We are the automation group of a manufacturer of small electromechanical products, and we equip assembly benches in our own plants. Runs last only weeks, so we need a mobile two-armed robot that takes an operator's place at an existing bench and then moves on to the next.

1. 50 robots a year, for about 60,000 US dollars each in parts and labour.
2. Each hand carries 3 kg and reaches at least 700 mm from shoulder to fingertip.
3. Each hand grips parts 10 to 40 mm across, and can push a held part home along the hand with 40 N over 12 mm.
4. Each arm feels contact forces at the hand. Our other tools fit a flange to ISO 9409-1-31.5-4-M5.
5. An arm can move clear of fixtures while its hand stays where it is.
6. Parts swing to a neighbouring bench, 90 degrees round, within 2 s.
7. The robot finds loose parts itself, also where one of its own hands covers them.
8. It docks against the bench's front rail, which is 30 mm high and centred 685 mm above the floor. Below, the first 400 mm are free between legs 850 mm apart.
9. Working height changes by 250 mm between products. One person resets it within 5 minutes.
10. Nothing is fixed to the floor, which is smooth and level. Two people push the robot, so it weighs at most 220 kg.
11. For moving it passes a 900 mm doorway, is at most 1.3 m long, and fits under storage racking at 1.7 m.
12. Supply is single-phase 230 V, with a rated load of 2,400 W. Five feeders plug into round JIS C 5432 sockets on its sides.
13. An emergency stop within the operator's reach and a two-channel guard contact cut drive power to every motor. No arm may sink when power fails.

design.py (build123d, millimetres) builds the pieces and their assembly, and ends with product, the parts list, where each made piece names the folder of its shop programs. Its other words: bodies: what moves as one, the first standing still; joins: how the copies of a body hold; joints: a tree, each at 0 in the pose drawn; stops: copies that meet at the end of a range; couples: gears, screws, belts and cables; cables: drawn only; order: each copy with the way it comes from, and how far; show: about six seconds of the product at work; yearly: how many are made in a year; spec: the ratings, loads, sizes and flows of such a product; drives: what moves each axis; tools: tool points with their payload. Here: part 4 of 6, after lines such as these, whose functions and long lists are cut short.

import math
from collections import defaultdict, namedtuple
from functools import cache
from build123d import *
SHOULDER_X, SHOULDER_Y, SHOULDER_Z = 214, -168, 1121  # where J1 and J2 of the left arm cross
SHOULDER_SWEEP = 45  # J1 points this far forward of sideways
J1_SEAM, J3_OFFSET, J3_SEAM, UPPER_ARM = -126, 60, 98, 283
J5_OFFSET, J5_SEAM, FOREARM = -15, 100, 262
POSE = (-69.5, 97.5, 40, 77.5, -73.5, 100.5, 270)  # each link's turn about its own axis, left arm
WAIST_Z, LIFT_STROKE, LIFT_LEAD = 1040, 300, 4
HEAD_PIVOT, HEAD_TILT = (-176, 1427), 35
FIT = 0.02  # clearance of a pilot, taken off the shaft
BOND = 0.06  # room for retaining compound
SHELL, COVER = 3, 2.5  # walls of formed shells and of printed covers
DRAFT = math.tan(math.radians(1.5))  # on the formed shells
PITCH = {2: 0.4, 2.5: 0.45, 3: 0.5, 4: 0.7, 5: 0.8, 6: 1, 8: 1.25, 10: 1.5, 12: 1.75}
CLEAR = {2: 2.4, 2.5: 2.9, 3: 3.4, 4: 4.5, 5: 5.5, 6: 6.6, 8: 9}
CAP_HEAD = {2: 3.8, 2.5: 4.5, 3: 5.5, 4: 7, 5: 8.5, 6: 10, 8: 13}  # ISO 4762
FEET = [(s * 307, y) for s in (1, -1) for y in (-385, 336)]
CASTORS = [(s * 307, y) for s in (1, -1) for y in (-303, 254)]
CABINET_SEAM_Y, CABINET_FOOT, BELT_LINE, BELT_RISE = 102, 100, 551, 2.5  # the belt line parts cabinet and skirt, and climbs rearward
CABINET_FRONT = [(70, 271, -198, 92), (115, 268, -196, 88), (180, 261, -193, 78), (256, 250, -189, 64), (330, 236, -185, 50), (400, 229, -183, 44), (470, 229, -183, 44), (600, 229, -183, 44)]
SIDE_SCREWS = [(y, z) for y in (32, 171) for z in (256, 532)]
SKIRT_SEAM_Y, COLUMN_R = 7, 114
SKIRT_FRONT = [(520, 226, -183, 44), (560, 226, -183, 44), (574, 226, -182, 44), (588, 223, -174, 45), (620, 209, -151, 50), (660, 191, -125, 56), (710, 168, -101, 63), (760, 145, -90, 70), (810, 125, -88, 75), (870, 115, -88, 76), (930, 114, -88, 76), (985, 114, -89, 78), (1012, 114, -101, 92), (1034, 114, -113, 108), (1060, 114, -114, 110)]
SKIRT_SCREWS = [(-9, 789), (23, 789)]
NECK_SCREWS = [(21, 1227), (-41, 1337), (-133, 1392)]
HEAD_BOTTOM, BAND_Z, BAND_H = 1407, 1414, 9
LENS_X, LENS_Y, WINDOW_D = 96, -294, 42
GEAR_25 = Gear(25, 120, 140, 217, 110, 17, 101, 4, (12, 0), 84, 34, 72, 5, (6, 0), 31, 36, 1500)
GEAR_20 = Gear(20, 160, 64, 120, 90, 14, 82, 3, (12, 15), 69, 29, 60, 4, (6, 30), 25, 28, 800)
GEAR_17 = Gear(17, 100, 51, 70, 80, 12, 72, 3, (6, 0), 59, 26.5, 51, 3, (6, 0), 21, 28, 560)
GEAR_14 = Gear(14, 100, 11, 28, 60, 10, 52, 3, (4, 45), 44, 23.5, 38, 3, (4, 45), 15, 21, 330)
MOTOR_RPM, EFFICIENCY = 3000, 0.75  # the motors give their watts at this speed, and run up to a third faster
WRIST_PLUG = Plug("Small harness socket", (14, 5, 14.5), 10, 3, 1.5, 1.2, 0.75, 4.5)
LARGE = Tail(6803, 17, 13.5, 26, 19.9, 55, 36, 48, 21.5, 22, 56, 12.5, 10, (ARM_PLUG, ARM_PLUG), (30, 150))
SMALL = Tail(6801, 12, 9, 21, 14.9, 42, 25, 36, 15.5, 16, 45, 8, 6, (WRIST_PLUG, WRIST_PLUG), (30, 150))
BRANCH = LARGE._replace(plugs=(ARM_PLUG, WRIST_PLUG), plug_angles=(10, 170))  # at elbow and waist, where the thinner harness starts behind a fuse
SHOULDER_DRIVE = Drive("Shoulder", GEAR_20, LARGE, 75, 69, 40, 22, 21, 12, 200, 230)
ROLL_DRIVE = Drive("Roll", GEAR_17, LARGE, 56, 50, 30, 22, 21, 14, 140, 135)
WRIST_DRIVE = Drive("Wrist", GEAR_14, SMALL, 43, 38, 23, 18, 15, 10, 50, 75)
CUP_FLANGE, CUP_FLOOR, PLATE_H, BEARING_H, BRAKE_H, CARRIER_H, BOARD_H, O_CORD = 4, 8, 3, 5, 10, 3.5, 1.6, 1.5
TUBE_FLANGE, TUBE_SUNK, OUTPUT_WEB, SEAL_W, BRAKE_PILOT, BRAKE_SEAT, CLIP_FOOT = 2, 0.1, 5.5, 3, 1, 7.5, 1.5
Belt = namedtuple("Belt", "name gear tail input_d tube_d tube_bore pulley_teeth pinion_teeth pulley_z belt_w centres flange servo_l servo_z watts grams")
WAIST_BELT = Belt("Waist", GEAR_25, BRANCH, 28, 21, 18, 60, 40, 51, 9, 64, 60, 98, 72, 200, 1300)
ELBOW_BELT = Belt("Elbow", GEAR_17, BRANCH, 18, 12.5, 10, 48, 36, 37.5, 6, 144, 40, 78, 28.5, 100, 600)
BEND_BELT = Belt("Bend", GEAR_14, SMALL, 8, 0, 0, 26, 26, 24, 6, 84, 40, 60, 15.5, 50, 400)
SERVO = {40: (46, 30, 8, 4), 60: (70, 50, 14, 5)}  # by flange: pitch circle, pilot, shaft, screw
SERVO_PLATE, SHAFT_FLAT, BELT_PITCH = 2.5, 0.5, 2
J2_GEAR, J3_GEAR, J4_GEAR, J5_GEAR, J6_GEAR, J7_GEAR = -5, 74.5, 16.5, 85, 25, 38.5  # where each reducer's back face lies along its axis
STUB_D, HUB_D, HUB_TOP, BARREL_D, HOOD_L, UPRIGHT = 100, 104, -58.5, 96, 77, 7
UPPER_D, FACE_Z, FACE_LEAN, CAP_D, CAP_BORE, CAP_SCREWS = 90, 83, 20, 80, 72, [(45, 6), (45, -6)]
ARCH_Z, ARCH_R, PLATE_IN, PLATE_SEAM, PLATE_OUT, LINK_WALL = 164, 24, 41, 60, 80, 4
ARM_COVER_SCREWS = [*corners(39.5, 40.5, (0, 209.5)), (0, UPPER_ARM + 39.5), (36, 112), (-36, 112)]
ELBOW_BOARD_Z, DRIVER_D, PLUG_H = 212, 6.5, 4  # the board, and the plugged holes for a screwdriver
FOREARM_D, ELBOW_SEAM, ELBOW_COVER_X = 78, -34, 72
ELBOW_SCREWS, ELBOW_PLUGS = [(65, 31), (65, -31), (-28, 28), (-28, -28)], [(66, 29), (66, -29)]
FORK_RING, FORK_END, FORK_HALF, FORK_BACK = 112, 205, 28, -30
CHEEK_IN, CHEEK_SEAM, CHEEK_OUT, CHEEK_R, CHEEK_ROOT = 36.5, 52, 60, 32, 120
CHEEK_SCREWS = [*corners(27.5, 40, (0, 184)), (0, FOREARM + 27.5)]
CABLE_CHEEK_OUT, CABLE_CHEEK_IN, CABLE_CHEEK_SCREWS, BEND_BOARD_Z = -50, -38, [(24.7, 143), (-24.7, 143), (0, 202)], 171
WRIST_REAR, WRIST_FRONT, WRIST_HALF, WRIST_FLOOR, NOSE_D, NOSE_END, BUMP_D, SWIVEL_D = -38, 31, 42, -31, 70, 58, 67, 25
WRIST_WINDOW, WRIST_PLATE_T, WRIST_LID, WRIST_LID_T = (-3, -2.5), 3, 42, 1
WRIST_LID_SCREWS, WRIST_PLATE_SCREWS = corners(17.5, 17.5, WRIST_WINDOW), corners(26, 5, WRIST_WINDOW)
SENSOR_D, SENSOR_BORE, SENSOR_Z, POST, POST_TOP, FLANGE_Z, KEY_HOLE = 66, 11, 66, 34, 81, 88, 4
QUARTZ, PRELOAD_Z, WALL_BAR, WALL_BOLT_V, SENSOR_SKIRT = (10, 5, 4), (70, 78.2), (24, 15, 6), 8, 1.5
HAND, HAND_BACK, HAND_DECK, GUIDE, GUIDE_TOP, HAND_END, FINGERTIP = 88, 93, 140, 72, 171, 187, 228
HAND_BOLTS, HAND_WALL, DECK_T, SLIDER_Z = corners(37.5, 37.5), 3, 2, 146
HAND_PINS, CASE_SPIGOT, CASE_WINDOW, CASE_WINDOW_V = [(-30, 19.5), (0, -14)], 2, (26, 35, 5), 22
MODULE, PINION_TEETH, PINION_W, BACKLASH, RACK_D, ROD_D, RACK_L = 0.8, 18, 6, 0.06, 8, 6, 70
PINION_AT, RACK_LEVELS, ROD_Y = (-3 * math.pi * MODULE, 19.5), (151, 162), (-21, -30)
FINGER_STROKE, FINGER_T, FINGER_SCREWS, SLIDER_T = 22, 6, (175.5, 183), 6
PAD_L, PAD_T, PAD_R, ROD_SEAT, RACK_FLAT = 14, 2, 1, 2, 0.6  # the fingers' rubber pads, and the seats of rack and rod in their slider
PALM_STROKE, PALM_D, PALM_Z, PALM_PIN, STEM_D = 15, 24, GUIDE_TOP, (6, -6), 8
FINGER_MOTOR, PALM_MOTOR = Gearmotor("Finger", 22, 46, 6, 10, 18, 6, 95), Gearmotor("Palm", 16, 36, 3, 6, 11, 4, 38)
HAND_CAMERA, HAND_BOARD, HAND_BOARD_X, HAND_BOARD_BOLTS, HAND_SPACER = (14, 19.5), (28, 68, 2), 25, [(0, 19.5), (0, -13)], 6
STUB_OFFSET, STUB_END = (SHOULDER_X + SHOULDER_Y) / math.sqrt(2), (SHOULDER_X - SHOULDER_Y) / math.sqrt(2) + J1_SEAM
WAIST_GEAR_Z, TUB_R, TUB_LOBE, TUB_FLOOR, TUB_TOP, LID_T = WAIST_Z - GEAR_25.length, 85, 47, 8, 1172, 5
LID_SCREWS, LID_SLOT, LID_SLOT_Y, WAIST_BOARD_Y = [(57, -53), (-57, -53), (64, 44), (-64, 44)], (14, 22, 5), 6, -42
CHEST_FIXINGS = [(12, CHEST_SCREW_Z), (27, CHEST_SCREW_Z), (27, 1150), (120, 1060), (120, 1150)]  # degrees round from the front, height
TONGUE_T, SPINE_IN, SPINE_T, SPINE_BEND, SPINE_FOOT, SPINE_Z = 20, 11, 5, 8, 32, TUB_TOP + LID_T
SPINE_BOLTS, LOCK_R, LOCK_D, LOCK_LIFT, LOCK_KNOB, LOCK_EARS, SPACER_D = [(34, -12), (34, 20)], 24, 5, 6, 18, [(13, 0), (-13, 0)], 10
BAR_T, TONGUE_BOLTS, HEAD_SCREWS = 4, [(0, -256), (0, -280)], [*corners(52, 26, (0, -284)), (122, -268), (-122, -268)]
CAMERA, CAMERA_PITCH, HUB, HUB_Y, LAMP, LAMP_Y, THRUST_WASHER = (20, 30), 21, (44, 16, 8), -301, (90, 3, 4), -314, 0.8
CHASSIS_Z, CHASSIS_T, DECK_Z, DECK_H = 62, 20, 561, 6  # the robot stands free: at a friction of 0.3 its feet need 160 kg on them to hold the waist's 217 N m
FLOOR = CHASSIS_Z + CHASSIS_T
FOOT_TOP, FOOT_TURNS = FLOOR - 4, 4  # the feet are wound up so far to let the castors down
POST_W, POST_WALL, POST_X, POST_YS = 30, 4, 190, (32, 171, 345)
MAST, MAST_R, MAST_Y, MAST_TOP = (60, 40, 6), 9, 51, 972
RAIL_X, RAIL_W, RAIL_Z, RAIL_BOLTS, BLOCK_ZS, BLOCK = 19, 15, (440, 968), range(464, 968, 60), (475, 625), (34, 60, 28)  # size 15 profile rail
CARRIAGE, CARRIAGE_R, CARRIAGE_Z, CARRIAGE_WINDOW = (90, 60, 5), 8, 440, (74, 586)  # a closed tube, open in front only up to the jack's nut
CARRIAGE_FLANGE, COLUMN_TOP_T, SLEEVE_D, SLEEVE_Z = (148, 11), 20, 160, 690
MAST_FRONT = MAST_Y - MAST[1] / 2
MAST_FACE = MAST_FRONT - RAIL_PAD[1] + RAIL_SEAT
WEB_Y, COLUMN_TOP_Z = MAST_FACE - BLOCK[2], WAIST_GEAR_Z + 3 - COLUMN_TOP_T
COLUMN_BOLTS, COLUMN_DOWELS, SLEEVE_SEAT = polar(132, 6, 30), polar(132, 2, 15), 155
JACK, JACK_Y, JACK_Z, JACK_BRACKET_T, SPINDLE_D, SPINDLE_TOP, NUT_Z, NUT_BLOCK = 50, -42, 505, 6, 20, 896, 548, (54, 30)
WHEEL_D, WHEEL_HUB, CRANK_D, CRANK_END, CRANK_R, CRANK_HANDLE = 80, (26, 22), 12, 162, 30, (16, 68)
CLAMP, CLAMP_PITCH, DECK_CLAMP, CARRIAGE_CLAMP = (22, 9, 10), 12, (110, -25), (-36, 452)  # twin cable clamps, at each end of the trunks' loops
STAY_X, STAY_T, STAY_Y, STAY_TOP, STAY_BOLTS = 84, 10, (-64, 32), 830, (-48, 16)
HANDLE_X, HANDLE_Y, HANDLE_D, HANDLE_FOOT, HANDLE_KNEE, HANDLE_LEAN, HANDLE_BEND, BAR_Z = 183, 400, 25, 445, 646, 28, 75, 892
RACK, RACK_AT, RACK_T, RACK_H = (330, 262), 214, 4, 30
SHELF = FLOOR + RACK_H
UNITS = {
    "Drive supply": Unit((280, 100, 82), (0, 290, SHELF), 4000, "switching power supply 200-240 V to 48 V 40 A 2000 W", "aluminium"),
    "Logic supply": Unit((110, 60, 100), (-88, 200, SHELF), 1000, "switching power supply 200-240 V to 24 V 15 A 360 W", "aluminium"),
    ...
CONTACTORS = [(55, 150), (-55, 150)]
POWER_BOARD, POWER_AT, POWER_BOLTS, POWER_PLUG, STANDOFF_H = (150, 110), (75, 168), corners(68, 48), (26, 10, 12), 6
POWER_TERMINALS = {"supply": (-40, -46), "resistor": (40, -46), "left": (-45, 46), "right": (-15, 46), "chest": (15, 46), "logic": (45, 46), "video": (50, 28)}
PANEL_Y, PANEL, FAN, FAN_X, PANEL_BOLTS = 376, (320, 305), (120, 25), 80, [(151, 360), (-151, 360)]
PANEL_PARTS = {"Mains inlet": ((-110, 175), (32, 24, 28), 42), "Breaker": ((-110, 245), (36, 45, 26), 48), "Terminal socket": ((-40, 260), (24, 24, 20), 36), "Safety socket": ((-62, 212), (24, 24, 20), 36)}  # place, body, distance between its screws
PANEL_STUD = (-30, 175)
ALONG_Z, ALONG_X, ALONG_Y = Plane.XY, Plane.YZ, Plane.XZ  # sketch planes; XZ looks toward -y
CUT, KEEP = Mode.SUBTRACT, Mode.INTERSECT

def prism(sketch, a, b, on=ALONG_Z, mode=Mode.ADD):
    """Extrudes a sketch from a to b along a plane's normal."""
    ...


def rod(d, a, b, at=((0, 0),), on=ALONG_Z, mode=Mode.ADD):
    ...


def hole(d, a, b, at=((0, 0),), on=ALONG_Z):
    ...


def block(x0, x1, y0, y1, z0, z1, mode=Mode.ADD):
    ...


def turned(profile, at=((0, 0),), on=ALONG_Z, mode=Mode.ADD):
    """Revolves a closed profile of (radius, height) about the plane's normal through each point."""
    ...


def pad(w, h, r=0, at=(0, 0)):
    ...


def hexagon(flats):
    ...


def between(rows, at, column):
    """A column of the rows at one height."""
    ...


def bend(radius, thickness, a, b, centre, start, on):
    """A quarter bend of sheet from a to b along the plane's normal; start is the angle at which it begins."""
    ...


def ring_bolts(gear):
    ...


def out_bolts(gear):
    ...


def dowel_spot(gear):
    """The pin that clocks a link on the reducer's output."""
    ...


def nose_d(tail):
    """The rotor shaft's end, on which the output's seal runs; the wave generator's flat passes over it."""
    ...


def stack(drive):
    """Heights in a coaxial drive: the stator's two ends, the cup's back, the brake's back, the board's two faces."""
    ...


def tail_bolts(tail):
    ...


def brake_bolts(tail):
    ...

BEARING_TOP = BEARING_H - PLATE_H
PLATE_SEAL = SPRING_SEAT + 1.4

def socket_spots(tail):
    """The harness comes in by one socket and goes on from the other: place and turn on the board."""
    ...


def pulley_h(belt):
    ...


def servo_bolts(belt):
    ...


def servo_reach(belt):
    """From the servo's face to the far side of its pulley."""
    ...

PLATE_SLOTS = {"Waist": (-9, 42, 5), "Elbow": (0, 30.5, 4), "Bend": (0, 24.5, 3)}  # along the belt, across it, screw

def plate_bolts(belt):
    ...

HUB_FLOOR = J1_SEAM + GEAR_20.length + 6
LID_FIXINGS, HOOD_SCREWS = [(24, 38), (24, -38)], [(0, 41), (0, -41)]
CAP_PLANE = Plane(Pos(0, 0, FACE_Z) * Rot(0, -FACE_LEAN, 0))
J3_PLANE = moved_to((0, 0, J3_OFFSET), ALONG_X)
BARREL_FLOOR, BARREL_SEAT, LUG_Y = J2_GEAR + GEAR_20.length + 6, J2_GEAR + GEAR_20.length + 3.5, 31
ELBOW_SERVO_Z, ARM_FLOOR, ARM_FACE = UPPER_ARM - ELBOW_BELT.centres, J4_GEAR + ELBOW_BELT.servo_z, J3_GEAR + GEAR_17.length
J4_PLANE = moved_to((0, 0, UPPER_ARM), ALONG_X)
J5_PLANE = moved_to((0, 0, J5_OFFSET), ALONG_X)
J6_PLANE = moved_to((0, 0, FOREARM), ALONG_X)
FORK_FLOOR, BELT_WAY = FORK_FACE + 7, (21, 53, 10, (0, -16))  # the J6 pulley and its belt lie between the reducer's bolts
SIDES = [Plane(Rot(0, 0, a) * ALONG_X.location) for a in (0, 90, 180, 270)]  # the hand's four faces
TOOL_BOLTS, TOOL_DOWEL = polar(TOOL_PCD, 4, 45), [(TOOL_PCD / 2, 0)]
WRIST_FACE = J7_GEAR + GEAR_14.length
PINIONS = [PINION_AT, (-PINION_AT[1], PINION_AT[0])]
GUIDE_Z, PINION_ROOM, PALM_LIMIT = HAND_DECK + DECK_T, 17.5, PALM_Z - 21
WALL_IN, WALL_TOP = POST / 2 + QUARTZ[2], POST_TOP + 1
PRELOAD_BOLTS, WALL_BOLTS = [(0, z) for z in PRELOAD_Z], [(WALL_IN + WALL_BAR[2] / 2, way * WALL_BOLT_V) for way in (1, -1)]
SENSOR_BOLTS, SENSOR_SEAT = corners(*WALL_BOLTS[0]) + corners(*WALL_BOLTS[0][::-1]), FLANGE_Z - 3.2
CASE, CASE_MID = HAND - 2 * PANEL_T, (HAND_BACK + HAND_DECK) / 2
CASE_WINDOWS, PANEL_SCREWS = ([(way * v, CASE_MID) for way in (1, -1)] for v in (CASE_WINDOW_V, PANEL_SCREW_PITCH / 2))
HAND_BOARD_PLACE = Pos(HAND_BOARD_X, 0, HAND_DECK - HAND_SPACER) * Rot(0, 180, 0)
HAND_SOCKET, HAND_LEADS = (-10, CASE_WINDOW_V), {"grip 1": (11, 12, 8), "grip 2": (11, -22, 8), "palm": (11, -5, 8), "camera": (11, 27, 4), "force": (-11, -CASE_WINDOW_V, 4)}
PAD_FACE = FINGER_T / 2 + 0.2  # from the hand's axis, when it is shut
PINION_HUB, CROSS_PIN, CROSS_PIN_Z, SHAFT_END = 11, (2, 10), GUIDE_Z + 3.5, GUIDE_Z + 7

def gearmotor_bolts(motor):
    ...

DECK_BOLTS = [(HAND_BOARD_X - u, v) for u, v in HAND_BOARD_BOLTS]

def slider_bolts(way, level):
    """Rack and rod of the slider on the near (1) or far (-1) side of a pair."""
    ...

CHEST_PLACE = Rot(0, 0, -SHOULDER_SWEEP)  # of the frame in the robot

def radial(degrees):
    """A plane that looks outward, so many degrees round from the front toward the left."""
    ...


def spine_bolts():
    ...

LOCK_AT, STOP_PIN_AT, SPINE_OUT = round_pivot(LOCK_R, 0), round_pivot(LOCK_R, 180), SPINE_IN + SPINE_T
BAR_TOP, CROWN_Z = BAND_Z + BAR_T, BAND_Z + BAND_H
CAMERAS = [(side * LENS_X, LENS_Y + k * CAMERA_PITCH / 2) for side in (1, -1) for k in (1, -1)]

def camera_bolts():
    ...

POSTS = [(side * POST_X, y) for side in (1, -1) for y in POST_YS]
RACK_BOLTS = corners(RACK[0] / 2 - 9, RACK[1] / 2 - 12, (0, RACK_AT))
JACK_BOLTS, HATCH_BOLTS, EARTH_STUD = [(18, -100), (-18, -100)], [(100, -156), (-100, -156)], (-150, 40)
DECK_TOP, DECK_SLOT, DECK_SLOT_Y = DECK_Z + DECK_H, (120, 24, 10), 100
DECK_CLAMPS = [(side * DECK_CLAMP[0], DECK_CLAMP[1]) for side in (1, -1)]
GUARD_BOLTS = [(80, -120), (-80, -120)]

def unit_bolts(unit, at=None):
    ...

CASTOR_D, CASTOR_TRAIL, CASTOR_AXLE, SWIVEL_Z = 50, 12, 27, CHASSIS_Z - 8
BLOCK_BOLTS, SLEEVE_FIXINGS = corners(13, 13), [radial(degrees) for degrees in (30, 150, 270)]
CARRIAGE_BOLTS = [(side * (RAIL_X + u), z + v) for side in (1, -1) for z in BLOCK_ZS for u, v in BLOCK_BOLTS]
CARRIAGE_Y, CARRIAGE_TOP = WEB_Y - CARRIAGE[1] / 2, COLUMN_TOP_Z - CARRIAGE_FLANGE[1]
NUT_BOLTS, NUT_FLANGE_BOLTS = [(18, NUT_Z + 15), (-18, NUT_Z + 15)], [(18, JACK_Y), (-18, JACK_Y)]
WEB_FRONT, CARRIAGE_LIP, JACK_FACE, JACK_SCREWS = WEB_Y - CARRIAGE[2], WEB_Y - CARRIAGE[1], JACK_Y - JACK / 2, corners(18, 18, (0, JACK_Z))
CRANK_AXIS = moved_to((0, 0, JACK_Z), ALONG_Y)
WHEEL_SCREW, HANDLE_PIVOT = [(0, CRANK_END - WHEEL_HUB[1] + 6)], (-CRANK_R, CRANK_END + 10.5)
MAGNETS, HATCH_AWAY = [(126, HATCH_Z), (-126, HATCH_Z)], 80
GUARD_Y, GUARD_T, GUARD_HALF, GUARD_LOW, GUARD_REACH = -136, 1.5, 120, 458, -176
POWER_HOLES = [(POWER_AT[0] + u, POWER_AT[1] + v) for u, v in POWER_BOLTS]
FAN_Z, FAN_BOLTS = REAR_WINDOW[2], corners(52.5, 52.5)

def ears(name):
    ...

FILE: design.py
@cache
def make_mains_panel():
    (w, top), t = PANEL, 2
    with BuildPart() as panel:
        block(-w / 2, w / 2, PANEL_Y, PANEL_Y + t, FLOOR + 2 * t, top)
        bend(t, t, -w / 2, w / 2, (PANEL_Y - t, FLOOR + 2 * t), 270, ALONG_X)
        block(-w / 2, w / 2, PANEL_Y - 26, PANEL_Y - t, FLOOR, FLOOR + t)
        hole(CLEAR[4], FLOOR, FLOOR + t, PANEL_BOLTS)
        for k in range(-5, 6):  # the fan's grille
            prism(pad(2 * math.sqrt(56**2 - (10 * k) ** 2), 6, 2.5, (FAN_X, FAN_Z + 10 * k)), -PANEL_Y, -PANEL_Y - t, ALONG_Y, CUT)
        hole(CLEAR[4], -PANEL_Y, -PANEL_Y - t, [(FAN_X + u, FAN_Z - v) for u, v in FAN_BOLTS], ALONG_Y)
        hole(CLEAR[5], -PANEL_Y, -PANEL_Y - t, [PANEL_STUD], ALONG_Y)
        for name, ((x, z), (u, v, _), _) in PANEL_PARTS.items():
            prism(pad(u + 0.4, v + 0.4, 1, (x, z)), -PANEL_Y, -PANEL_Y - t, ALONG_Y, CUT)
            hole(CLEAR[3], -PANEL_Y, -PANEL_Y - t, [(x + ear, z) for ear, _ in ears(name)], ALONG_Y)
    return panel.part


@cache
def make_panel_part(name):
    """Screwed to the back of the panel, at z = 0; its face shows through."""
    _, (u, v, depth), pitch = PANEL_PARTS[name]
    with BuildPart() as part:
        prism(pad(u, v, 1.5), -depth, 5)
        prism(pad(pitch + 10, 12, 3), -6, 0)
        prism(pad(u - 8, v - 8, 1), 2, 5, mode=CUT)
        hole(3, -6, 0, ears(name))
    return part.part


@cache
def make_fan():
    # Frame and impeller are drawn as one piece
    side, depth = FAN
    with BuildPart() as fan:
        prism(pad(side, side, 6), -depth, 0)
        hole(side - 5, -depth, 0)
        rod(44, -depth, -2)
        for a in (0, 60, 120):
            prism(Rot(0, 0, a) * pad(side - 3, 12), -depth + 3, -depth + 6)
        hole(4, -depth, 0, FAN_BOLTS)
    return fan.part


# ================================================================ standard parts
@cache
def make_box(w, d, h):
    # Display, camera hub, lamp strip and power terminals are drawn as their outer blocks
    with BuildPart() as box:
        block(-w / 2, w / 2, -d / 2, d / 2, 0, h)
    return box.part


@cache
def make_round(d, length, bore=0):
    """A pin, washer, spacer, magnet or disc, standing on z = 0."""
    with BuildPart() as piece:
        rod(d, 0, length)
        if bore:
            hole(bore, 0, length)
    return piece.part


@cache
def make_dowel(d, length):
    """Class h8, set with retaining compound."""
    r, c = (d - FIT) / 2, d / 10
    with BuildPart() as pin:
        turned([(0, 0), (r - c, 0), (r, c), (r, length - c), (r - c, length), (0, length)])
    return pin.part


@cache
def make_o_ring(bore):
    """Drawn round; the reducer's ring squeezes it by a fifth."""
    with BuildPart() as ring:
        Torus((bore + O_CORD) / 2, O_CORD / 2)
    return ring.part


@cache
def make_grommet(w, h, r, sheet):
    """Lines a slot in a sheet that stands on z = 0."""
    with BuildPart() as grommet:
        prism(pad(w - BOND, h - BOND, r), 0, sheet)
        prism(pad(w + 3, h + 3, r + 1.5), sheet, sheet + 1.5)
        prism(pad(w - 3, h - 3, r - 1.5), 0, sheet + 1.5, mode=CUT)
    return grommet.part


@cache
def make_nut(size, flats, height):
    with BuildPart() as nut:
        prism(hexagon(flats), 0, height)
        hole(size, 0, height)
    return nut.part


@cache
def make_screw(kind, size, length):
    r = size / 2
    tip = [(0, -length), (r * 0.76, -length), (r, r * 0.24 - length)]
    head = {"ISO4762": [(r, 0), (CAP_HEAD.get(size, 0) / 2, 0), (CAP_HEAD.get(size, 0) / 2, size), (0, size)],
            "ISO7380": [(r, 0), (0.95 * size, 0), (0.95 * size, 0.08 * size), (0.75 * size, 0.35 * size), (0.45 * size, 0.55 * size), (0, 0.55 * size)],
            "TAPPING": [(r, 0), (0.95 * size, 0), (0.95 * size, 0.45 * size), (0.62 * size, 0.83 * size), (0, 0.83 * size)],
            "ISO10642": [(r, -0.62 * size), (1.12 * size, 0), (0, 0)],
            "ISO4026": [(r, 0), (0, 0)]}[kind]
    top = head[-1][1]
    with BuildPart() as screw:
        turned(tip + head)
        prism(hexagon(size * (0.8 if kind == "ISO4762" else 0.54)), top - 0.42 * size, top, mode=CUT)
    return screw.part


# ================================================================ layout: where each copy sits, on which body, and at which step it goes in
PLACES, BODIES, SCREWS = defaultdict(list), defaultdict(list, frame=[]), {}
JOINS, JOINTS, COUPLES, DRIVES, STOPS, TOOLS, CABLES, ORDER = ([] for _ in range(8))
UP, DOWN, PLUS_X, MINUS_X, PLUS_Y, MINUS_Y = (0, 0, 1), (0, 0, -1), (1, 0, 0), (-1, 0, 0), (0, 1, 0), (0, -1, 0)
HERE, FLIP = Location(), Rot(0, 180, 0)
CAP, BUTTON, SUNK, GRUB, TAPPING = "ISO4762", "ISO7380", "ISO10642", "ISO4026", "TAPPING"
SCREW_NAMES = {CAP: "Cap screw M", BUTTON: "Button screw M", SUNK: "Countersunk screw M", GRUB: "Set screw M", TAPPING: "Tapping screw "}


def lifted(z):
    return Pos(0, 0, z)


def spots(points, z=0, turn=HERE):
    return [Pos(u, v, z) * turn for u, v in points]


def half_turn(side):
    """Turns a left-hand place into the right-hand one."""
    return Rot(0, 0, 90 - 90 * side)


class Fitter:
    """Puts copies on one body, in a frame of its own, and writes each step into an order of assembly."""

    def __init__(self, body, frame=HERE, steps=ORDER):
        self.body, self.frame, self.steps = body, frame, steps

    def at(self, place=HERE, body=None):
        return Fitter(body or self.body, self.frame * place, self.steps)

    def aside(self, place=HERE, body=None):
        """Starts a sub-assembly on the bench."""
        return Fitter(body or self.body, self.frame * place, [])

    def point(self, x=0, y=0, z=0):
        return [round(v, 4) for v in (self.frame * Pos(x, y, z)).position]

    def way(self, vector):
        return [round(v, 6) for v in (self.frame * Pos(*vector)).position - self.frame.position]

    def place(self, name, place=HERE, **joins):
        PLACES[name].append(self.frame * place)
        copy = f"{name}-{len(PLACES[name])}"
        BODIES[self.body].append(copy)
        JOINS.extend([copy, other, how] for how, other in joins.items())
        return copy

    def step(self, copies, way=None, travel=0):
        self.steps.append({"put": list(copies)} | ({"from": self.way(way), "travel": travel} if way else {}))

    def put(self, name, way=None, travel=0, place=HERE, **joins):
        copy = self.place(name, place, **joins)
        self.step([copy], way, travel)
        return copy

    def put_all(self, name, way, travel, places, **joins):
        copies = [self.place(name, place, **joins) for place in places]
        self.step(copies, way, travel)
        return copies

    def bring(self, group, name, way=None, travel=0, path=None):
        ORDER.append({"group": name, "steps": group.steps})
        self.step([f"@{name}"], way, travel)
        if path:
            self.steps[-1]["path"] = [self.way(move) for move in path]

    def screws(self, kind, size, length, head, points, on=ALONG_Z, way=1, travel=None, **joins):
        """Screws whose heads bear at a height on a plane and look along its normal (1) or against it (-1)."""
        name = f"{SCREW_NAMES[kind]}{size}x{length}"
        SCREWS[name] = kind, size, length
        return self.at(on.location).put_all(name, (0, 0, way), travel or length + 2, spots(points, head, HERE if way > 0 else FLIP), **joins)

    def joint(self, name, kind, on, sense=1, **more):
        """This body turns about, or slides along, the z of this frame."""
        JOINTS.append({"name": name, "type": kind, "on": on, "moves": self.body, "at": self.point(), "axis": self.way((0, 0, sense))} | more)


# ---------------------------------------------------------------- drives
Travel = namedtuple("Travel", "speed low high")  # degrees a second, and the range from the pose as drawn
WAIST = Travel(90, -170, 170)
ARM_AXES = [Travel(150, -290.5, 69.5), Travel(150, -27.5, 192.5), Travel(200, -120, 220), Travel(180, -12.5, 192.5), Travel(200, -196.5, 163.5), Travel(230, -30.5, 189.5), Travel(240, -180, 180)]
TAIL_NAMES = {LARGE: "Large", BRANCH: "Large", SMALL: "Small"}


def driven(link, name, on, sense, travel, drive, motor):
    """An axis is rated at what its motor gives through the gearing, or at what its reducer bears if that is less."""
    gear, first_stage = drive.gear, drive.pulley_teeth / drive.pinion_teeth if isinstance(drive, Belt) else 1
    torque = drive.watts / (MOTOR_RPM * math.pi / 30) * first_stage * gear.ratio * EFFICIENCY
    link.joint(name, "hinge", on, sense, range=[travel.low, travel.high])
    DRIVES.append({"joint": name, "by": motor, "rated": min(gear.lasting, int(torque)), "peak": min(gear.peak, int(3 * torque)), "speed": travel.speed, "brake": True})


def fit_board(fitter, tail, kind, size, length, carrier=True, clip=False):
    """A driver board with its sockets; the fitter's z = 0 is the face that it stands on."""
    name, top = TAIL_NAMES[tail], fitter.at(lifted(CARRIER_H * carrier))
    if carrier:
        fitter.put(f"{name} board carrier", UP, 12)
    board = top.put(f"{'Branch' if tail is BRANCH else name} driver board", UP, 12)
    top.step([top.place(plug.name, spot, solder=board) for plug, spot in zip(tail.plugs, socket_spots(tail))], UP, 6)
    if clip:
        top.put(f"{name} harness clip", UP, 16, lifted(BOARD_H) * Rot(0, 0, tail.plug_angles[1]))
        top.screws(kind, size, length, BOARD_H + CLIP_FOOT, tail_bolts(tail)[:2])
    top.screws(kind, size, length, BOARD_H, tail_bolts(tail)[2 * clip:])
    return top


def fit_bearing(spindle, tail, z, way, shaft, housing):
    """Pressed onto the shaft by its inner ring; the outer ring belongs to the housing's body."""
    outer = spindle.at(body=housing).place(f"Bearing {tail.bearing} outer ring", lifted(z))
    spindle.step([outer, spindle.place(f"Bearing {tail.bearing} inner ring", lifted(z), press=shaft)], way, 32)
    return outer


def fit_coaxial(carrier, link, drive, name, sense, travel):
    """Builds a motor cartridge, and bolts it with its reducer into the carrier. Both fitters stand at the reducer's back face."""
    gear, tail, rotor_body = drive.gear, drive.tail, f"{name} rotor"
    _, stator_z, back, brake_z, _, board_z = stack(drive)
    cartridge, spindle, front = carrier.aside(), carrier.aside(body=rotor_body), carrier.aside()
    cup = cartridge.put(f"{drive.name} motor cup")
    stator = cartridge.put(f"{drive.name} stator", UP, 32, glue=cup)
    shaft = spindle.put(f"{drive.name} rotor shaft")
    rotor = spindle.put(f"{drive.name} rotor", UP, 52, glue=shaft)
    JOINS.append([fit_bearing(spindle, tail, stator_z - 1 - BEARING_H, DOWN, shaft, carrier.body), cup, "glue"])
    fit_bearing(spindle, tail, -PLATE_H, UP, shaft, carrier.body)
    cartridge.bring(spindle, f"{name} spindle", UP, 60)
    cartridge.put(f"{TAIL_NAMES[tail]} bearing spring", UP, 28, lifted(BEARING_TOP))
    plate = front.put(f"{drive.name} front plate")
    front.put(f"Shaft seal {tail.shaft_d}", UP, 5, lifted(PLATE_SEAL), press=plate)
    cartridge.bring(front, f"{name} front plate", UP, 32)
    cartridge.put(f"{drive.name} O-ring", UP, 30, lifted(-0.4 * O_CORD))
    turning = cartridge.at(body=rotor_body)
    cam = turning.put(f"{drive.name} wave generator", UP, 14, glue=shaft)
    cartridge.step([cartridge.place(f"{TAIL_NAMES[tail]} brake", lifted(back)), turning.place(f"{TAIL_NAMES[tail]} brake disc", lifted(back), glue=shaft)], DOWN, 20)
    cartridge.screws(CAP, 2.5, 12, back - BRAKE_SEAT, brake_bolts(tail), way=-1)
    turning.put(f"{TAIL_NAMES[tail]} encoder ring", DOWN, 6, lifted(board_z - 2), glue=shaft)
    board = fit_board(cartridge.at(lifted(brake_z) * FLIP), tail, CAP, 2.5, 10, clip=True)
    carrier.bring(cartridge, f"{name} cartridge", UP, 95)
    ring = carrier.place(f"{drive.name} reducer ring")
    output = link.place(f"{drive.name} reducer output")
    carrier.step([ring, output], UP, 30)
    carrier.screws(CAP, 3, 20 if gear.ring_h > 10 else 16, gear.ring_h - 3, ring_bolts(gear))
    link.put(f"Shaft seal {nose_d(tail)}", UP, 7, lifted(gear.length - TUBE_FLANGE) * FLIP, press=output)
    link.put(f"{drive.name} cable tube", UP, 90, lifted(gear.length), glue=output)
    link.put("Dowel 3x6", UP, 5, *spots(dowel_spot(gear), gear.length - 3), glue=output)
    driven(link, name, carrier.body, sense, travel, drive, [stator, rotor])
    turning.joint(rotor_body, "hinge", carrier.body, sense)
    COUPLES.append({"follows": rotor_body, "drive": name, "ratio": gear.ratio + 1, "between": [cam, output], "unit": True})
    return board


def fit_belt_reducer(ring_side, out_side, belt, name, bolt, seat=None, toward_servo=-90):
    """The ring goes on the link that ring_side builds; output and input belong to the link that carries the servo."""
    gear = belt.gear
    if belt.tube_d:
        ring_side.put(f"{belt.name} cable tube", UP, 25, lifted(-TUBE_FLANGE - TUBE_SUNK) * FLIP, glue=seat)
    ring, output = ring_side.place(f"{belt.name} reducer ring"), out_side.place(f"{belt.name} reducer output")
    shaft = out_side.at(Rot(0, 0, toward_servo), f"{name} input").place(f"{belt.name} reducer input")
    ring_side.step([ring, output, shaft], UP, 65)
    ring_side.screws(CAP, gear.ring_m, bolt, gear.ring_h - gear.ring_m, ring_bolts(gear))
    ring_side.step([out_side.place("Dowel 3x6", *spots(dowel_spot(gear), gear.length - 3), glue=output)], UP, 5)
    return ring, shaft


def fit_pulley(hub, name, belt, shaft_d):
    """A locked set screw holds it on the shaft's flat."""
    pulley = hub.put(name, UP, 14)
    hub.screws(GRUB, 3, 4, shaft_d / 2 - SHAFT_FLAT + 4, [(0, pulley_h(belt) / 2)], ALONG_X, travel=10, glue=pulley)
    return pulley


def fit_servo(carrier, belt, name, sense, reducer, travel):
    """Pulley, servo and belt. The fitter stands at the reducer's back face, with +x toward the servo."""
    ring, shaft = reducer
    input_body, rotor_body, servo_screw = f"{name} input", f"{name} servo rotor", SERVO[belt.flange][3]
    pulley = fit_pulley(carrier.at(lifted(belt.pulley_z), input_body), f"{belt.name} pulley", belt, belt.input_d)
    upright = belt.servo_z < belt.pulley_z
    servo = carrier.aside(Pos(belt.centres, 0, belt.servo_z) * Rot(0 if upright else 180, 0, 0))
    case, rotor = servo.place(f"{belt.name} servo"), servo.at(body=rotor_body).place(f"{belt.name} servo rotor")
    servo.step([case, rotor])
    servo.put(f"{belt.name} servo plate", UP, 25)
    servo.screws(CAP, servo_screw, 10, SERVO_PLATE, servo_bolts(belt))
    pinion = fit_pulley(servo.at(lifted(servo_reach(belt) - pulley_h(belt)), rotor_body), f"{belt.name} servo pulley", belt, SERVO[belt.flange][2])
    carrier.bring(servo, f"{name} servo", UP, travel)
    screw = PLATE_SLOTS[belt.name][2]
    carrier.at(Pos(belt.centres, 0, belt.servo_z)).screws(CAP, screw, 8 if screw == 3 else 10, SERVO_PLATE * upright, plate_bolts(belt))
    loop = carrier.place(f"{belt.name} belt", lifted(belt.pulley_z))
    carrier.steps.append({"put": [loop], "in_place": "wound"})  # an endless belt, laid on before the servo is drawn back
    carrier.at(body=input_body).joint(input_body, "hinge", carrier.body, sense)
    carrier.at(Pos(belt.centres, 0), rotor_body).joint(rotor_body, "hinge", carrier.body, sense)
    COUPLES.append({"follows": input_body, "drive": name, "ratio": belt.gear.ratio * (-1 if upright else 1), "between": [shaft, ring], "unit": True})
    COUPLES.append({"follows": rotor_body, "drive": input_body, "between": [pinion, pulley], "belt": loop})
    return [case, rotor]


# ---------------------------------------------------------------- hand
FINGER_TORQUE, FINGER_SPEED = 0.6, 25  # 30 N on each of two fingers takes 0.43 N m, and the friction of the greased rods in their hard-anodised bores a third more
PALM_FORCE, PALM_SPEED = 50, 15
PINION_R = MODULE * PINION_TEETH / 2
GRIP_ANGLE = round(math.degrees(FINGER_STROKE / PINION_R))


def fit_hand(hand, name):
    base = hand.put("Sensor base", UP, 8)
    hand.screws(CAP, 3, 10, SENSOR_Z + 1, out_bolts(GEAR_14), travel=26)
    hand.put("Sensor bush", UP, 22, lifted(WRIST_FACE), glue=base)
    for angle in (0, 90, 180, 270):
        side = hand.at(Rot(0, 0, angle))
        side.put("Quartz package", PLUS_X, 18, glue=base)
        side.put("Sensor wall", PLUS_X, 14)
        side.screws(CAP, 3, 16, WALL_IN + WALL_BAR[2], PRELOAD_BOLTS, ALONG_X)
    hand.put("Sensor cover", UP, 18)
    hand.screws(CAP, 3, 10, SENSOR_SEAT, SENSOR_BOLTS, travel=15)
    plate = hand.aside()
    back = plate.put("Hand back")
    plate.put("Dowel 5x10", DOWN, 8, *spots(TOOL_DOWEL, FLANGE_Z - 5), glue=back)
    hand.bring(plate, f"{name} hand back", UP, 8)
    hand.put("Hand bush", UP, 14, lifted(WALL_TOP), glue=back)
    hand.screws(SUNK, 5, 10, HAND_BACK, TOOL_BOLTS)
    hand.put("Hand case", UP, 14)

    gripper, motors = hand.aside(), hand.aside()
    guide = gripper.put("Guide block")
    gripper.put_all("Dowel 5x60", DOWN, 10, spots(HAND_PINS, FLANGE_Z + 1), glue=guide)
    palm = gripper.at(body=f"{name} palm")
    pad_copy = palm.put("Palm", UP, 45)
    limit, = palm.screws(CAP, 3, 25, PALM_LIMIT, [PALM_PIN], way=-1, travel=36, glue=pad_copy)
    gripper.put("Camera bush", UP, 48, Pos(*HAND_CAMERA, HAND_DECK), glue=guide)
    gripper.put("Hand camera", UP, 18, Pos(*HAND_CAMERA, GUIDE_TOP), glue=guide)
    motors.put("Motor deck", place=lifted(HAND_DECK))

    def gearmotor(at, body, motor, turn=0):
        unit = motors.at(Pos(*at, HAND_DECK))
        pair = [unit.place(f"{motor.name} gearmotor"), unit.at(Rot(0, 0, turn), body).place(f"{motor.name} gearmotor shaft")]
        unit.step(pair, DOWN, 34)
        unit.screws(CAP, 2, 5, DECK_T, gearmotor_bolts(motor))
        return pair

    for k, (level, at, which) in enumerate(zip(RACK_LEVELS, PINIONS, ("Lower", "Upper"))):
        grip = f"{name} grip {k + 1}"
        motor, wheel = gearmotor(at, f"{grip} pinion", FINGER_MOTOR, 90 * k), motors.at(Pos(*at) * Rot(0, 0, 90 * k), f"{grip} pinion")
        pinion = wheel.put(f"{which} pinion", UP, 10)
        wheel.at(ALONG_X.location).put("Dowel 2x10", DOWN, 12, Pos(0, CROSS_PIN_Z, -CROSS_PIN[1] / 2), glue=pinion)
        wheel.joint(grip, "hinge", hand.body, range=[0, GRIP_ANGLE])
        DRIVES.append({"joint": grip, "by": motor, "rated": FINGER_TORQUE, "peak": round(1.5 * FINGER_TORQUE, 1), "speed": round(math.degrees(FINGER_SPEED / PINION_R)), "brake": False})
        for way in (1, -1):
            body = f"{name} finger {k + 2 - way}"
            jaw = gripper.aside(Rot(0, 0, 90 * k) * half_turn(way), body)
            face = jaw.at(ALONG_X.offset(GUIDE / 2).location)
            slider = face.put("Slider")
            rack_at, rod_at = slider_bolts(way, level)
            rack = face.put("Rack", DOWN, 5, Pos(*rack_at) * Rot(180, 0, 0))
            face.screws(CAP, 3, 12, SLIDER_T, [rack_at])
            face.put("Guide rod", DOWN, 5, Pos(*rod_at) * FLIP)
            face.screws(CAP, 3, 12, SLIDER_T, [rod_at])
            finger = jaw.put("Finger", MINUS_X, 12, Pos(0, FINGER_T / 2) * Rot(90, 0, 0))
            jaw.put("Finger pad", MINUS_X, 3, ALONG_X.offset(PAD_FACE).location, glue=finger)
            face.screws(CAP, 3, 12, SLIDER_T, [(0, z) for z in FINGER_SCREWS])
            gripper.at(Rot(0, 0, 90 * k) * half_turn(way)).bring(jaw, body, PLUS_X, RACK_L + 12)
            face.at(Pos(*rack_at)).joint(body, "slide", hand.body, range=[0, FINGER_STROKE])
            COUPLES.append({"follows": body, "drive": grip, "ratio": math.radians(PINION_R), "between": [rack, pinion]})
            STOPS.append({"joint": body, "at": 0, "between": [slider, guide]})
    motor, lead = gearmotor((0, 0), f"{name} palm screw", PALM_MOTOR), PITCH[4] / 360
    motors.at(lifted(HAND_DECK), f"{name} palm screw").joint(f"{name} palm screw", "hinge", hand.body, -1)
    palm.at(lifted(PALM_Z)).joint(f"{name} palm", "slide", hand.body, range=[0, PALM_STROKE])
    COUPLES.append({"follows": f"{name} palm screw", "drive": f"{name} palm", "ratio": 1 / lead, "between": [motor[1], pad_copy]})
    DRIVES.append({"joint": f"{name} palm", "by": motor, "rated": PALM_FORCE, "peak": 1.5 * PALM_FORCE, "speed": PALM_SPEED, "brake": False})
    STOPS.extend({"joint": f"{name} palm", "at": end, "between": [copy, guide]} for end, copy in ((0, pad_copy), (PALM_STROKE, limit)))
    gripper.bring(motors, f"{name} hand motors", DOWN, 60)
    gripper.put_all("Hand board spacer", DOWN, 5, spots(DECK_BOLTS, HAND_DECK - HAND_SPACER))
    board = gripper.at(HAND_BOARD_PLACE)
    card = board.put("Hand driver board", UP, 45)
    sockets = [(WRIST_PLUG.name, *HAND_SOCKET), *((f"Lead socket {ways}", x, y) for x, y, ways in HAND_LEADS.values())]
    board.step([board.place(piece, Pos(x, y, BOARD_H) * Rot(0, 0, 90), solder=card) for piece, x, y in sockets], UP, 6)
    board.screws(CAP, 2.5, 16, BOARD_H, HAND_BOARD_BOLTS)
    hand.bring(gripper, f"{name} gripper", UP, 55)
    hand.screws(CAP, 3, 60, FLANGE_Z, HAND_BOLTS, way=-1)  # with these four out and two plugs pulled, the gripper lifts off with its pins and bares the flange's screws
    for side in SIDES:
        hand.at(side.location).put("Hand panel", UP, 5, lifted(CASE / 2))
        hand.screws(BUTTON, 2.5, 4, HAND / 2, PANEL_SCREWS, side)
    TOOLS.append({"on": guide, "at": hand.point(0, 0, FINGERTIP - PAD_L), "payload_kg": 3})
    return board


# ---------------------------------------------------------------- arm
LINK_NAMES = ("shoulder", "barrel", "upper arm", "elbow", "forearm", "wrist", "hand")


def arm_links(name, side):
    """A fitter for each link. The right arm is built of the left one's pieces, with every angle turned the other way."""
    frame = Pos(side * SHOULDER_X, SHOULDER_Y, SHOULDER_Z) * Rot(0, 0, side * SHOULDER_SWEEP - 90) * Rot(0, 90, 0)
    for link, turn, to_next in zip(LINK_NAMES, POSE, (0, J3_OFFSET, UPPER_ARM, J5_OFFSET, FOREARM, 0, 0)):
        frame = frame * Rot(0, 0, side * turn)
        yield Fitter(f"{name} {link}", frame)
        frame = frame * lifted(to_next) * Rot(0, 90, 0)

def fit_arm(stub, side):
    name = "left" if side > 0 else "right"
    shoulder, barrel, upper, elbow, fork, wrist, hand = links = list(arm_links(name, side))
    axis = lambda k: (f"{name} J{k}", side, ARM_AXES[k - 1])
    across = lambda link, plane, z: link.at(plane.offset(z).location)
    boards = [fit_coaxial(stub.at(lifted(STUB_END)), shoulder.at(lifted(J1_SEAM)), SHOULDER_DRIVE, *axis(1))]
    shoulder.put("Shoulder", UP, 35)
    shoulder.screws(CAP, 4, 12, HUB_FLOOR, out_bolts(GEAR_20), travel=50)
    shoulder.put("Hub lid", UP, 6)
    shoulder.screws(SUNK, 3, 8, HUB_TOP + COVER, LID_FIXINGS)

    boards.append(fit_coaxial(across(shoulder, ALONG_X, J2_GEAR), barrel.at(lifted(J2_GEAR)), SHOULDER_DRIVE, *axis(2)))
    shoulder.put("Shoulder hood", MINUS_X, 80)
    shoulder.screws(CAP, 3, 60, 7 - HOOD_L, HOOD_SCREWS, ALONG_X, -1, 75)
    barrel.put("Barrel", UP, 30)
    barrel.screws(CAP, 4, 10, BARREL_SEAT, out_bolts(GEAR_20), travel=85)

    boards.append(fit_coaxial(across(barrel, J3_PLANE, J3_GEAR), upper.at(lifted(J3_GEAR)), ROLL_DRIVE, *axis(3)))
    barrel.at(CAP_PLANE.location).put("Joint cap", UP, 10)
    barrel.screws(CAP, 2, 6, 1.5, CAP_SCREWS, CAP_PLANE)
    drum = upper.put("Upper arm", UP, 8)
    upper.screws(CAP, 3, 12, ARM_FACE + 6, out_bolts(GEAR_17), travel=105)
    upper.put_all("Hole plug", UP, 12, spots(out_bolts(GEAR_17), ARCH_Z - PLUG_H), press=drum)

    housing, j4 = elbow.aside(), across(upper, J4_PLANE, J4_GEAR)
    seat = housing.put("Elbow")
    reducer = fit_belt_reducer(housing.at(lifted(J4_GEAR)), j4, ELBOW_BELT, f"{name} J4", 16, seat)
    upper.bring(housing, f"{name} elbow housing", MINUS_X, 30)
    j4.screws(CAP, 3, 8, GEAR_17.length + 3, out_bolts(GEAR_17), travel=24)
    boards.append(fit_board(across(upper, ALONG_X, ARM_FLOOR + 3).at(Pos(0, ELBOW_BOARD_Z)), BRANCH, CAP, 2.5, 5, False))
    motor = fit_servo(j4.at(Rot(0, 0, -90)), ELBOW_BELT, f"{name} J4", side, reducer, 100)
    driven(elbow, f"{name} J4", upper.body, side, ARM_AXES[3], ELBOW_BELT, motor)
    upper.put("Arm cover", PLUS_X, 10)
    upper.screws(CAP, 3, 12, PLATE_SEAM + 6, ARM_COVER_SCREWS, ALONG_X, travel=28)

    boards.append(fit_coaxial(across(elbow, J5_PLANE, J5_GEAR), fork.at(lifted(J5_GEAR)), WRIST_DRIVE, *axis(5)))
    elbow.put("Elbow cover", DOWN, 25)
    elbow.screws(CAP, 3, 10, ELBOW_SEAM - 4, ELBOW_SCREWS, way=-1, travel=28)
    box = fork.put("Fork", UP, 8)
    fork.screws(CAP, 3, 12, FORK_FLOOR, out_bolts(GEAR_14), travel=108)
    fork.put_all("Hole plug", UP, 8, spots(out_bolts(GEAR_14), FORK_END - PLUG_H), press=box)

    housing, j6 = wrist.aside(), across(fork, J6_PLANE, J6_GEAR)
    tool = Fitter(hand.body, hand.frame, housing.steps)
    housing.put("Wrist")
    last = fit_coaxial(across(housing, ALONG_X, J7_GEAR), tool.at(lifted(J7_GEAR)), WRIST_DRIVE, *axis(7)), fit_hand(tool, name)
    for way in (1, -1):
        face = WRIST_HALF
        for piece, t, screws in (("Wrist plate", WRIST_PLATE_T, WRIST_PLATE_SCREWS), ("Wrist lid", WRIST_LID_T, WRIST_LID_SCREWS)):
            housing.at(ALONG_Y.location).put(piece, (0, 0, way), 6, lifted(way * (face + t / 2) - t / 2))
            face += t
            housing.screws(BUTTON, 2.5, 8, way * face, screws, ALONG_Y, way)
    reducer = fit_belt_reducer(housing.at(lifted(J6_GEAR)), j6, BEND_BELT, f"{name} J6", 12)
    fork.bring(housing, f"{name} wrist housing", MINUS_X, 24)
    j6.screws(CAP, 3, 10, CHEEK_SEAM - J6_GEAR, out_bolts(GEAR_14), travel=18)
    motor = fit_servo(j6.at(Rot(0, 0, -90)), BEND_BELT, f"{name} J6", side, reducer, 75)
    driven(wrist, f"{name} J6", fork.body, side, ARM_AXES[5], BEND_BELT, motor)
    fork.put("Belt cover", PLUS_X, 10)
    fork.screws(CAP, 2.5, 8, CHEEK_SEAM + 3, CHEEK_SCREWS, ALONG_X, travel=15)
    cheek = fork.aside()
    cheek.put("Cable cheek")
    boards.append(fit_board(across(cheek, ALONG_X, CABLE_CHEEK_OUT + 7).at(Pos(0, BEND_BOARD_Z)), SMALL, TAPPING, 2.2, 6.5, False))
    fork.bring(cheek, f"{name} cable cheek", MINUS_X, 12)
    fork.screws(CAP, 3, 10, FORK_BACK - 4, CABLE_CHEEK_SCREWS, ALONG_X, -1, 28)
    return links, [*boards, *last]


# ---------------------------------------------------------------- chassis, controller and lift
def fit_frame(base):
    chassis = base.put("Chassis", place=lifted(CHASSIS_Z))
    posts = base.put_all("Post", UP, 10, [Pos(x, y) * half_turn(math.copysign(1, x)) for x, y in POSTS], weld=chassis)
    top = base.aside()
    deck = top.put("Deck", place=lifted(DECK_Z))
    top.put_all("Handle socket", DOWN, 10, [Pos(side * HANDLE_X, HANDLE_Y) * half_turn(-side) for side in (1, -1)], weld=deck)
    base.bring(top, "deck", UP, 120)
    JOINS.extend([deck, post, "weld"] for post in posts)
    upright = base.aside()
    mast = upright.put("Mast", place=Pos(0, MAST_Y), weld=chassis)
    upright.put("Rail pad", MINUS_Y, 10, Pos(0, MAST_FRONT), weld=mast)
    base.bring(upright, "mast", UP, 490)
    JOINS.append([mast, deck, "weld"])
    for k, at in enumerate(FEET, 1):
        foot = base.at(Pos(*at), f"foot {k}")
        stem = foot.put("Levelling foot", DOWN, 30)
        foot.at(lifted(CHASSIS_Z)).joint(f"foot {k}", "screw", "frame", pitch=PITCH[12], range=[0, 360 * FOOT_TURNS], holds_by=[stem, chassis])
    for k, at in enumerate(CASTORS, 1):
        castor = base.at(Pos(*at))
        fork, wheel = castor.at(body=f"castor {k}"), castor.at(body=f"castor wheel {k}")
        castor.step([castor.place("Castor stem"), fork.place("Castor fork"), wheel.place("Castor wheel")], DOWN, 28)
        fork.at(lifted(SWIVEL_Z)).joint(f"castor {k}", "hinge", "frame")
        wheel.at(Pos(0, CASTOR_TRAIL, CASTOR_AXLE) * Rot(0, 90, 0)).joint(f"castor wheel {k}", "hinge", fork.body)
    return deck


def fit_lift(base, deck):
    column, jack, carriage = base.at(body="column"), base.aside(), base.aside(body="column")
    for side in (1, -1):
        rail = base.at(Pos(side * RAIL_X, MAST_FACE))
        rail.put("Rail", UP, 545)
        rail.screws(CAP, 4, 16, 10.5, [(0, z) for z in RAIL_BOLTS], ALONG_Y, travel=22)
    spindle, crank = jack.at(body="lift screw"), jack.at(CRANK_AXIS.location, "crank")
    screw, shaft, nut = spindle.place("Jack screw"), crank.place("Jack shaft"), column.place("Jack nut")
    jack.step([jack.place("Jack gearbox"), screw, shaft, nut])
    jack.put("Jack bracket", MINUS_Y, 80)
    jack.screws(CAP, 6, 16, JACK_BRACKET_T - JACK_FACE, JACK_SCREWS, ALONG_Y)
    base.bring(jack, "jack", path=[(0, 0, -345), (0, -300, 0)])
    base.screws(CAP, 6, 12, DECK_Z - JACK_BRACKET_T, JACK_BOLTS, way=-1)
    base.put("Hatch guard", MINUS_Y, 60)
    base.screws(CAP, 4, 8, DECK_Z - GUARD_T, GUARD_BOLTS, way=-1)
    crank = base.at(CRANK_AXIS.location, "crank")
    wheel, handle = crank.place("Handwheel"), crank.at(body="crank handle").place("Crank handle")
    crank.step([wheel, handle], UP, 25)
    crank.screws(GRUB, 5, 6, CRANK_D / 2 - SHAFT_FLAT + 6, WHEEL_SCREW, ALONG_X, travel=10, glue=wheel)
    ORDER[-1]["path"] = [[WHEEL_D / 2, 0, 0], [0, -80, 0]]
    crank.at(Pos(0, *HANDLE_PIVOT) * ALONG_X.location, "crank handle").joint("crank handle", "hinge", "crank", range=[0, 90], after={"hatch": HATCH_AWAY}, holds_by=[handle, wheel])
    STOPS.append({"joint": "crank handle", "at": 90, "between": [handle, wheel]})
    base.put_all("Cable clamp", DOWN, 5, spots(DECK_CLAMPS, DECK_Z - CLAMP[1] / 2, Rot(90, 0, 0)))
    base.screws(CAP, 3, 16, DECK_Z - CLAMP[1], DECK_CLAMPS, way=-1)
    base.put("Deck grommet", UP, 8, Pos(0, DECK_SLOT_Y, DECK_Z), glue=deck)
    tube = carriage.put("Carriage")
    flange = carriage.put("Carriage flange", UP, 5, lifted(CARRIAGE_TOP), weld=tube)
    carriage.put_all("Dowel 6x20", UP, 12, spots(COLUMN_DOWELS, COLUMN_TOP_Z - 10), glue=flange)
    carriage.put("Nut block", MINUS_Y, 45)
    carriage.screws(CAP, 5, 12, -WEB_Y, NUT_BOLTS, ALONG_Y, -1, 20)
    for side in (1, -1):
        carriage.put_all("Rail block", PLUS_Y, 5, [Pos(side * RAIL_X, MAST_FACE, z) for z in BLOCK_ZS])
    carriage.screws(CAP, 4, 10, -WEB_FRONT, CARRIAGE_BOLTS, ALONG_Y, travel=70)
    for side in (1, -1):
        wall = carriage.at(outward(side, CARRIAGE[0] / 2, *CARRIAGE_CLAMP))
        wall.put("Cable clamp", DOWN, 5, lifted(-CARRIAGE[2] - CLAMP[1] / 2) * Rot(90, 0, 0))
        wall.screws(CAP, 3, 20, 0, [(0, 0)])
        wall.put("Nut M3", DOWN, 8, lifted(-CARRIAGE[2] - CLAMP[1]) * FLIP)
    base.bring(carriage, "carriage", UP, 545)
    column.screws(CAP, 4, 35, NUT_Z + NUT_BLOCK[1], NUT_FLANGE_BOLTS)
    hood = column.aside()
    top = hood.put("Column top")
    hood.put("Sleeve", DOWN, 24)
    for plane in SLEEVE_FIXINGS:
        hood.screws(BUTTON, 4, 10, SLEEVE_D / 2, [(0, COLUMN_TOP_Z + 10)], plane)
    column.bring(hood, "column top", UP, 330)
    column.screws(CAP, 6, 20, COLUMN_TOP_Z + 10, COLUMN_BOLTS, travel=34)
    column.at(Pos(RAIL_X, MAST_FACE - 8, BLOCK_ZS[1])).joint("lift", "slide", "frame", range=[0, LIFT_STROKE], holds_by=[nut, screw])
    spindle.at(Pos(0, JACK_Y, JACK_Z)).joint("lift screw", "hinge", "frame", -1)
    crank.at(lifted(-JACK_FACE)).joint("crank", "hinge", "frame", range=[0, 360 * LIFT_STROKE / LIFT_LEAD], holds_by=[nut, screw])
    COUPLES.append({"follows": "lift screw", "drive": "crank", "ratio": 1, "between": [screw, shaft], "unit": True})
    COUPLES.append({"follows": "lift", "drive": "lift screw", "ratio": LIFT_LEAD / 360, "between": [nut, screw], "unit": True})
    STOPS.extend({"joint": "lift", "at": end, "between": [nut, screw]} for end in (0, LIFT_STROKE))
    return column, top


def on_panel(x, z):
    return Pos(x, PANEL_Y, z) * Rot(-90, 0, 0)


LUG_TOP = 1.6


def fit_lug(stud):
    stud.put("Toothed washer", UP, 15)
    stud.put("Earth lug", UP, 15, lifted(LUG_TOP - 1))


def fit_controller(base):
    chassis = base.at(Pos(*EARTH_STUD, FLOOR))
    fit_lug(chassis)
    chassis.screws(CAP, 5, 8, LUG_TOP, [(0, 0)])
    rack = base.aside()
    rack.put("Rack shelf", place=Pos(0, RACK_AT, FLOOR))
    rack.put_all("Board spacer", UP, 5, spots(POWER_HOLES, SHELF))
    top = rack.at(Pos(*POWER_AT, SHELF + STANDOFF_H))
    board = top.put("Power board", UP, 5)
    top.screws(CAP, 3, 12, BOARD_H, POWER_BOLTS)
    top.put_all("Power terminal", UP, 5, spots(POWER_TERMINALS.values(), BOARD_H), solder=board)
    for name, unit in UNITS.items():
        x, y, z = unit.at
        for at in CONTACTORS if name == "Contactor" else [(x, y)]:
            fitter = rack if z == SHELF else base
            fitter.put(name, UP, 10, Pos(*at, z))
            fitter.screws(CAP, 4, 6 if z == SHELF else 8, z + 2, unit_bolts(unit, at))
    base.bring(rack, "rack", PLUS_Y, 330)
    base.screws(CAP, 4, 10, FLOOR + RACK_T, RACK_BOLTS, travel=150)
    panel = base.aside()
    panel.put("Mains panel")
    panel.put("Fan", MINUS_Y, 30, on_panel(FAN_X, FAN_Z))
    panel.at(on_panel(FAN_X, FAN_Z)).screws(BUTTON, 4, 12, 2, FAN_BOLTS)
    for name, (at, *_) in PANEL_PARTS.items():
        panel.put(name, MINUS_Y, 8, on_panel(*at))
        panel.at(on_panel(*at)).screws(BUTTON, 3, 8, 2, ears(name))
    stud = panel.at(on_panel(*PANEL_STUD) * FLIP)
    stud.screws(BUTTON, 5, 10, -2, [(0, 0)], way=-1)
    fit_lug(stud)
    stud.put("Nut M5", UP, 10, lifted(LUG_TOP))
    base.bring(panel, "mains panel", PLUS_Y, 60)
    base.screws(CAP, 4, 10, FLOOR + 2, PANEL_BOLTS, travel=240)


# ---------------------------------------------------------------- chest and head
def fit_chest(column, seat):
    chest = Fitter("chest")
    frame = chest.at(CHEST_PLACE)
    reducer = fit_belt_reducer(column.at(lifted(WAIST_GEAR_Z)), frame.at(lifted(WAIST_GEAR_Z)), WAIST_BELT, "waist", 20, seat, 90 + SHOULDER_SWEEP)
    frame.put("Chest frame", UP, 36)
    frame.screws(CAP, 5, 16, WAIST_Z + TUB_FLOOR, out_bolts(GEAR_25))
    motor = fit_servo(chest.at(lifted(WAIST_GEAR_Z) * Rot(0, 0, 90)), WAIST_BELT, "waist", 1, reducer, 120)
    driven(chest.at(lifted(WAIST_Z)), "waist", column.body, 1, WAIST, WAIST_BELT, motor)
    lid = chest.aside(lifted(TUB_TOP))
    plate = lid.put("Chest lid")
    lid.put("Lid grommet", UP, 8, Pos(0, LID_SLOT_Y), glue=plate)
    board = fit_board(lid.at(Pos(0, WAIST_BOARD_Y) * FLIP), BRANCH, CAP, 2.5, 10)
    chest.bring(lid, "chest lid", UP, 16)
    chest.screws(CAP, 5, 12, SPINE_Z, LID_SCREWS)
    return chest, board


def fit_head(chest):
    neck, head, camera = chest.aside(), chest.at(body="head"), chest.aside(body="head")
    side_view = neck.at(ALONG_X.location)
    neck.put("Spine left")
    _, stop = side_view.put_all("Spine spacer", DOWN, 5, spots([HEAD_PIVOT, STOP_PIN_AT], -SPINE_IN))
    side_view.put("Thrust washer", DOWN, 28, Pos(*HEAD_PIVOT, TONGUE_T / 2 + 0.1))
    tongue = side_view.at(body="head").put("Head tongue", DOWN, 28)
    side_view.put("Thrust washer", DOWN, 8, Pos(*HEAD_PIVOT, -TONGUE_T / 2 - 0.1 - THRUST_WASHER))
    neck.put("Spine right", MINUS_X, 8)
    neck.screws(CAP, 5, 40, SPINE_OUT, [HEAD_PIVOT, STOP_PIN_AT], ALONG_X)
    side_view.put_all("Nut M5", DOWN, 10, spots([HEAD_PIVOT, STOP_PIN_AT], -SPINE_OUT, FLIP))
    lock = side_view.at(Pos(*LOCK_AT, SPINE_IN))
    body, pin = lock.place("Head lock"), lock.at(body="head lock").place("Head lock pin")
    lock.step([body, pin], UP, 12)
    lock.screws(CAP, 4, 8, SPINE_T + 3, LOCK_EARS)
    chest.bring(neck, "neck spine", UP, 10)
    chest.screws(CAP, 5, 10, SPINE_Z + SPINE_T, spine_bolts())
    bar = camera.put("Camera bar", place=lifted(BAND_Z))
    camera.put_all("Head camera", UP, 10, spots(CAMERAS, BAR_TOP))
    camera.screws(CAP, 2, 6, BAR_TOP + 2, camera_bolts())
    camera.put("Camera hub", UP, 5, Pos(0, HUB_Y, BAR_TOP), glue=bar)
    camera.put("Lamp strip", UP, 5, Pos(0, LAMP_Y, BAR_TOP), glue=bar)
    head.bring(camera, "camera bar", DOWN, 35)
    head.screws(BUTTON, 5, 12, BAND_Z, TONGUE_BOLTS, way=-1)
    head.put("Head crown", UP, 40, lifted(CROWN_Z))
    head.put("Lamp band", DOWN, 15, lifted(BAND_Z))
    under = head.aside()
    tray = under.put("Head tray")
    under.put_all("Window", DOWN, 4, spots([(LENS_X, LENS_Y), (-LENS_X, LENS_Y)], HEAD_BOTTOM), glue=tray)
    head.bring(under, "head tray", DOWN, 10)
    head.screws(TAPPING, 2.9, 16, HEAD_BOTTOM + 3, HEAD_SCREWS, way=-1, travel=21)
    for side, name in ((1, "left"), (-1, "right")):
        chest.put(f"Neck {name}", (side, 0, 0), 78)
        chest.screws(CAP, 4, 10, side * (SPINE_OUT + 5), NECK_SCREWS, ALONG_X, side, 62)
        for half, way in (("rear", (side, 0, 0)), ("front", (side * math.sqrt(0.5), -math.sqrt(0.5), 0))):
            chest.put(f"Chest {half} {name}", way, 160)
            for degrees, z in CHEST_FIXINGS:
                if (degrees < 90) == (half == "front"):
                    chest.screws(CAP, 3, 12, TUB_R + 7, [(0, z)], radial(side * degrees), travel=50)
    lock.at(body="head lock").joint("head lock", "slide", "chest", range=[0, LOCK_LIFT], holds_by=[body, pin])
    head.at(Pos(0, *HEAD_PIVOT) * ALONG_X.location).joint("head tilt", "hinge", "chest", -1, range=[0, HEAD_TILT], after={"head lock": LOCK_LIFT}, holds_by=[pin, tongue])
    STOPS.extend({"joint": "head tilt", "at": end, "between": [tongue, stop]} for end in (0, HEAD_TILT))
    STOPS.extend({"joint": "head lock", "at": end, "between": [pin, body]} for end in (0, LOCK_LIFT))
    return head


# ---------------------------------------------------------------- casing, handle and terminal
def cup_size(rows, seam, foot, y, z):
    """Length and lean of a screw cup that reaches from the frame to a shell's side."""
    width = lambda height: between(rows, height, 1)
    return round(2 * (width(z) - abs(y - seam) * DRAFT - foot)) / 2, round(math.degrees(math.atan2(width(z - 8) - width(z + 8), 16)))


POST_FACE, STAY_FACE = POST_X + POST_W / 2, STAY_X + STAY_T
CUPS = {"Lower screw cup": cup_size(CABINET_FRONT, CABINET_SEAM_Y, POST_FACE, *SIDE_SCREWS[0]), "Upper screw cup": cup_size(CABINET_FRONT, CABINET_SEAM_Y, POST_FACE, *SIDE_SCREWS[1]),
        "Skirt screw cup": cup_size(SKIRT_FRONT, SKIRT_SEAM_Y, STAY_FACE, *SKIRT_SCREWS[0])}


def outward(side, x, y, z):
    """A place whose z looks out of the left (1) or right (-1) side."""
    return Pos(side * x, y, z) * half_turn(side) * ALONG_X.location
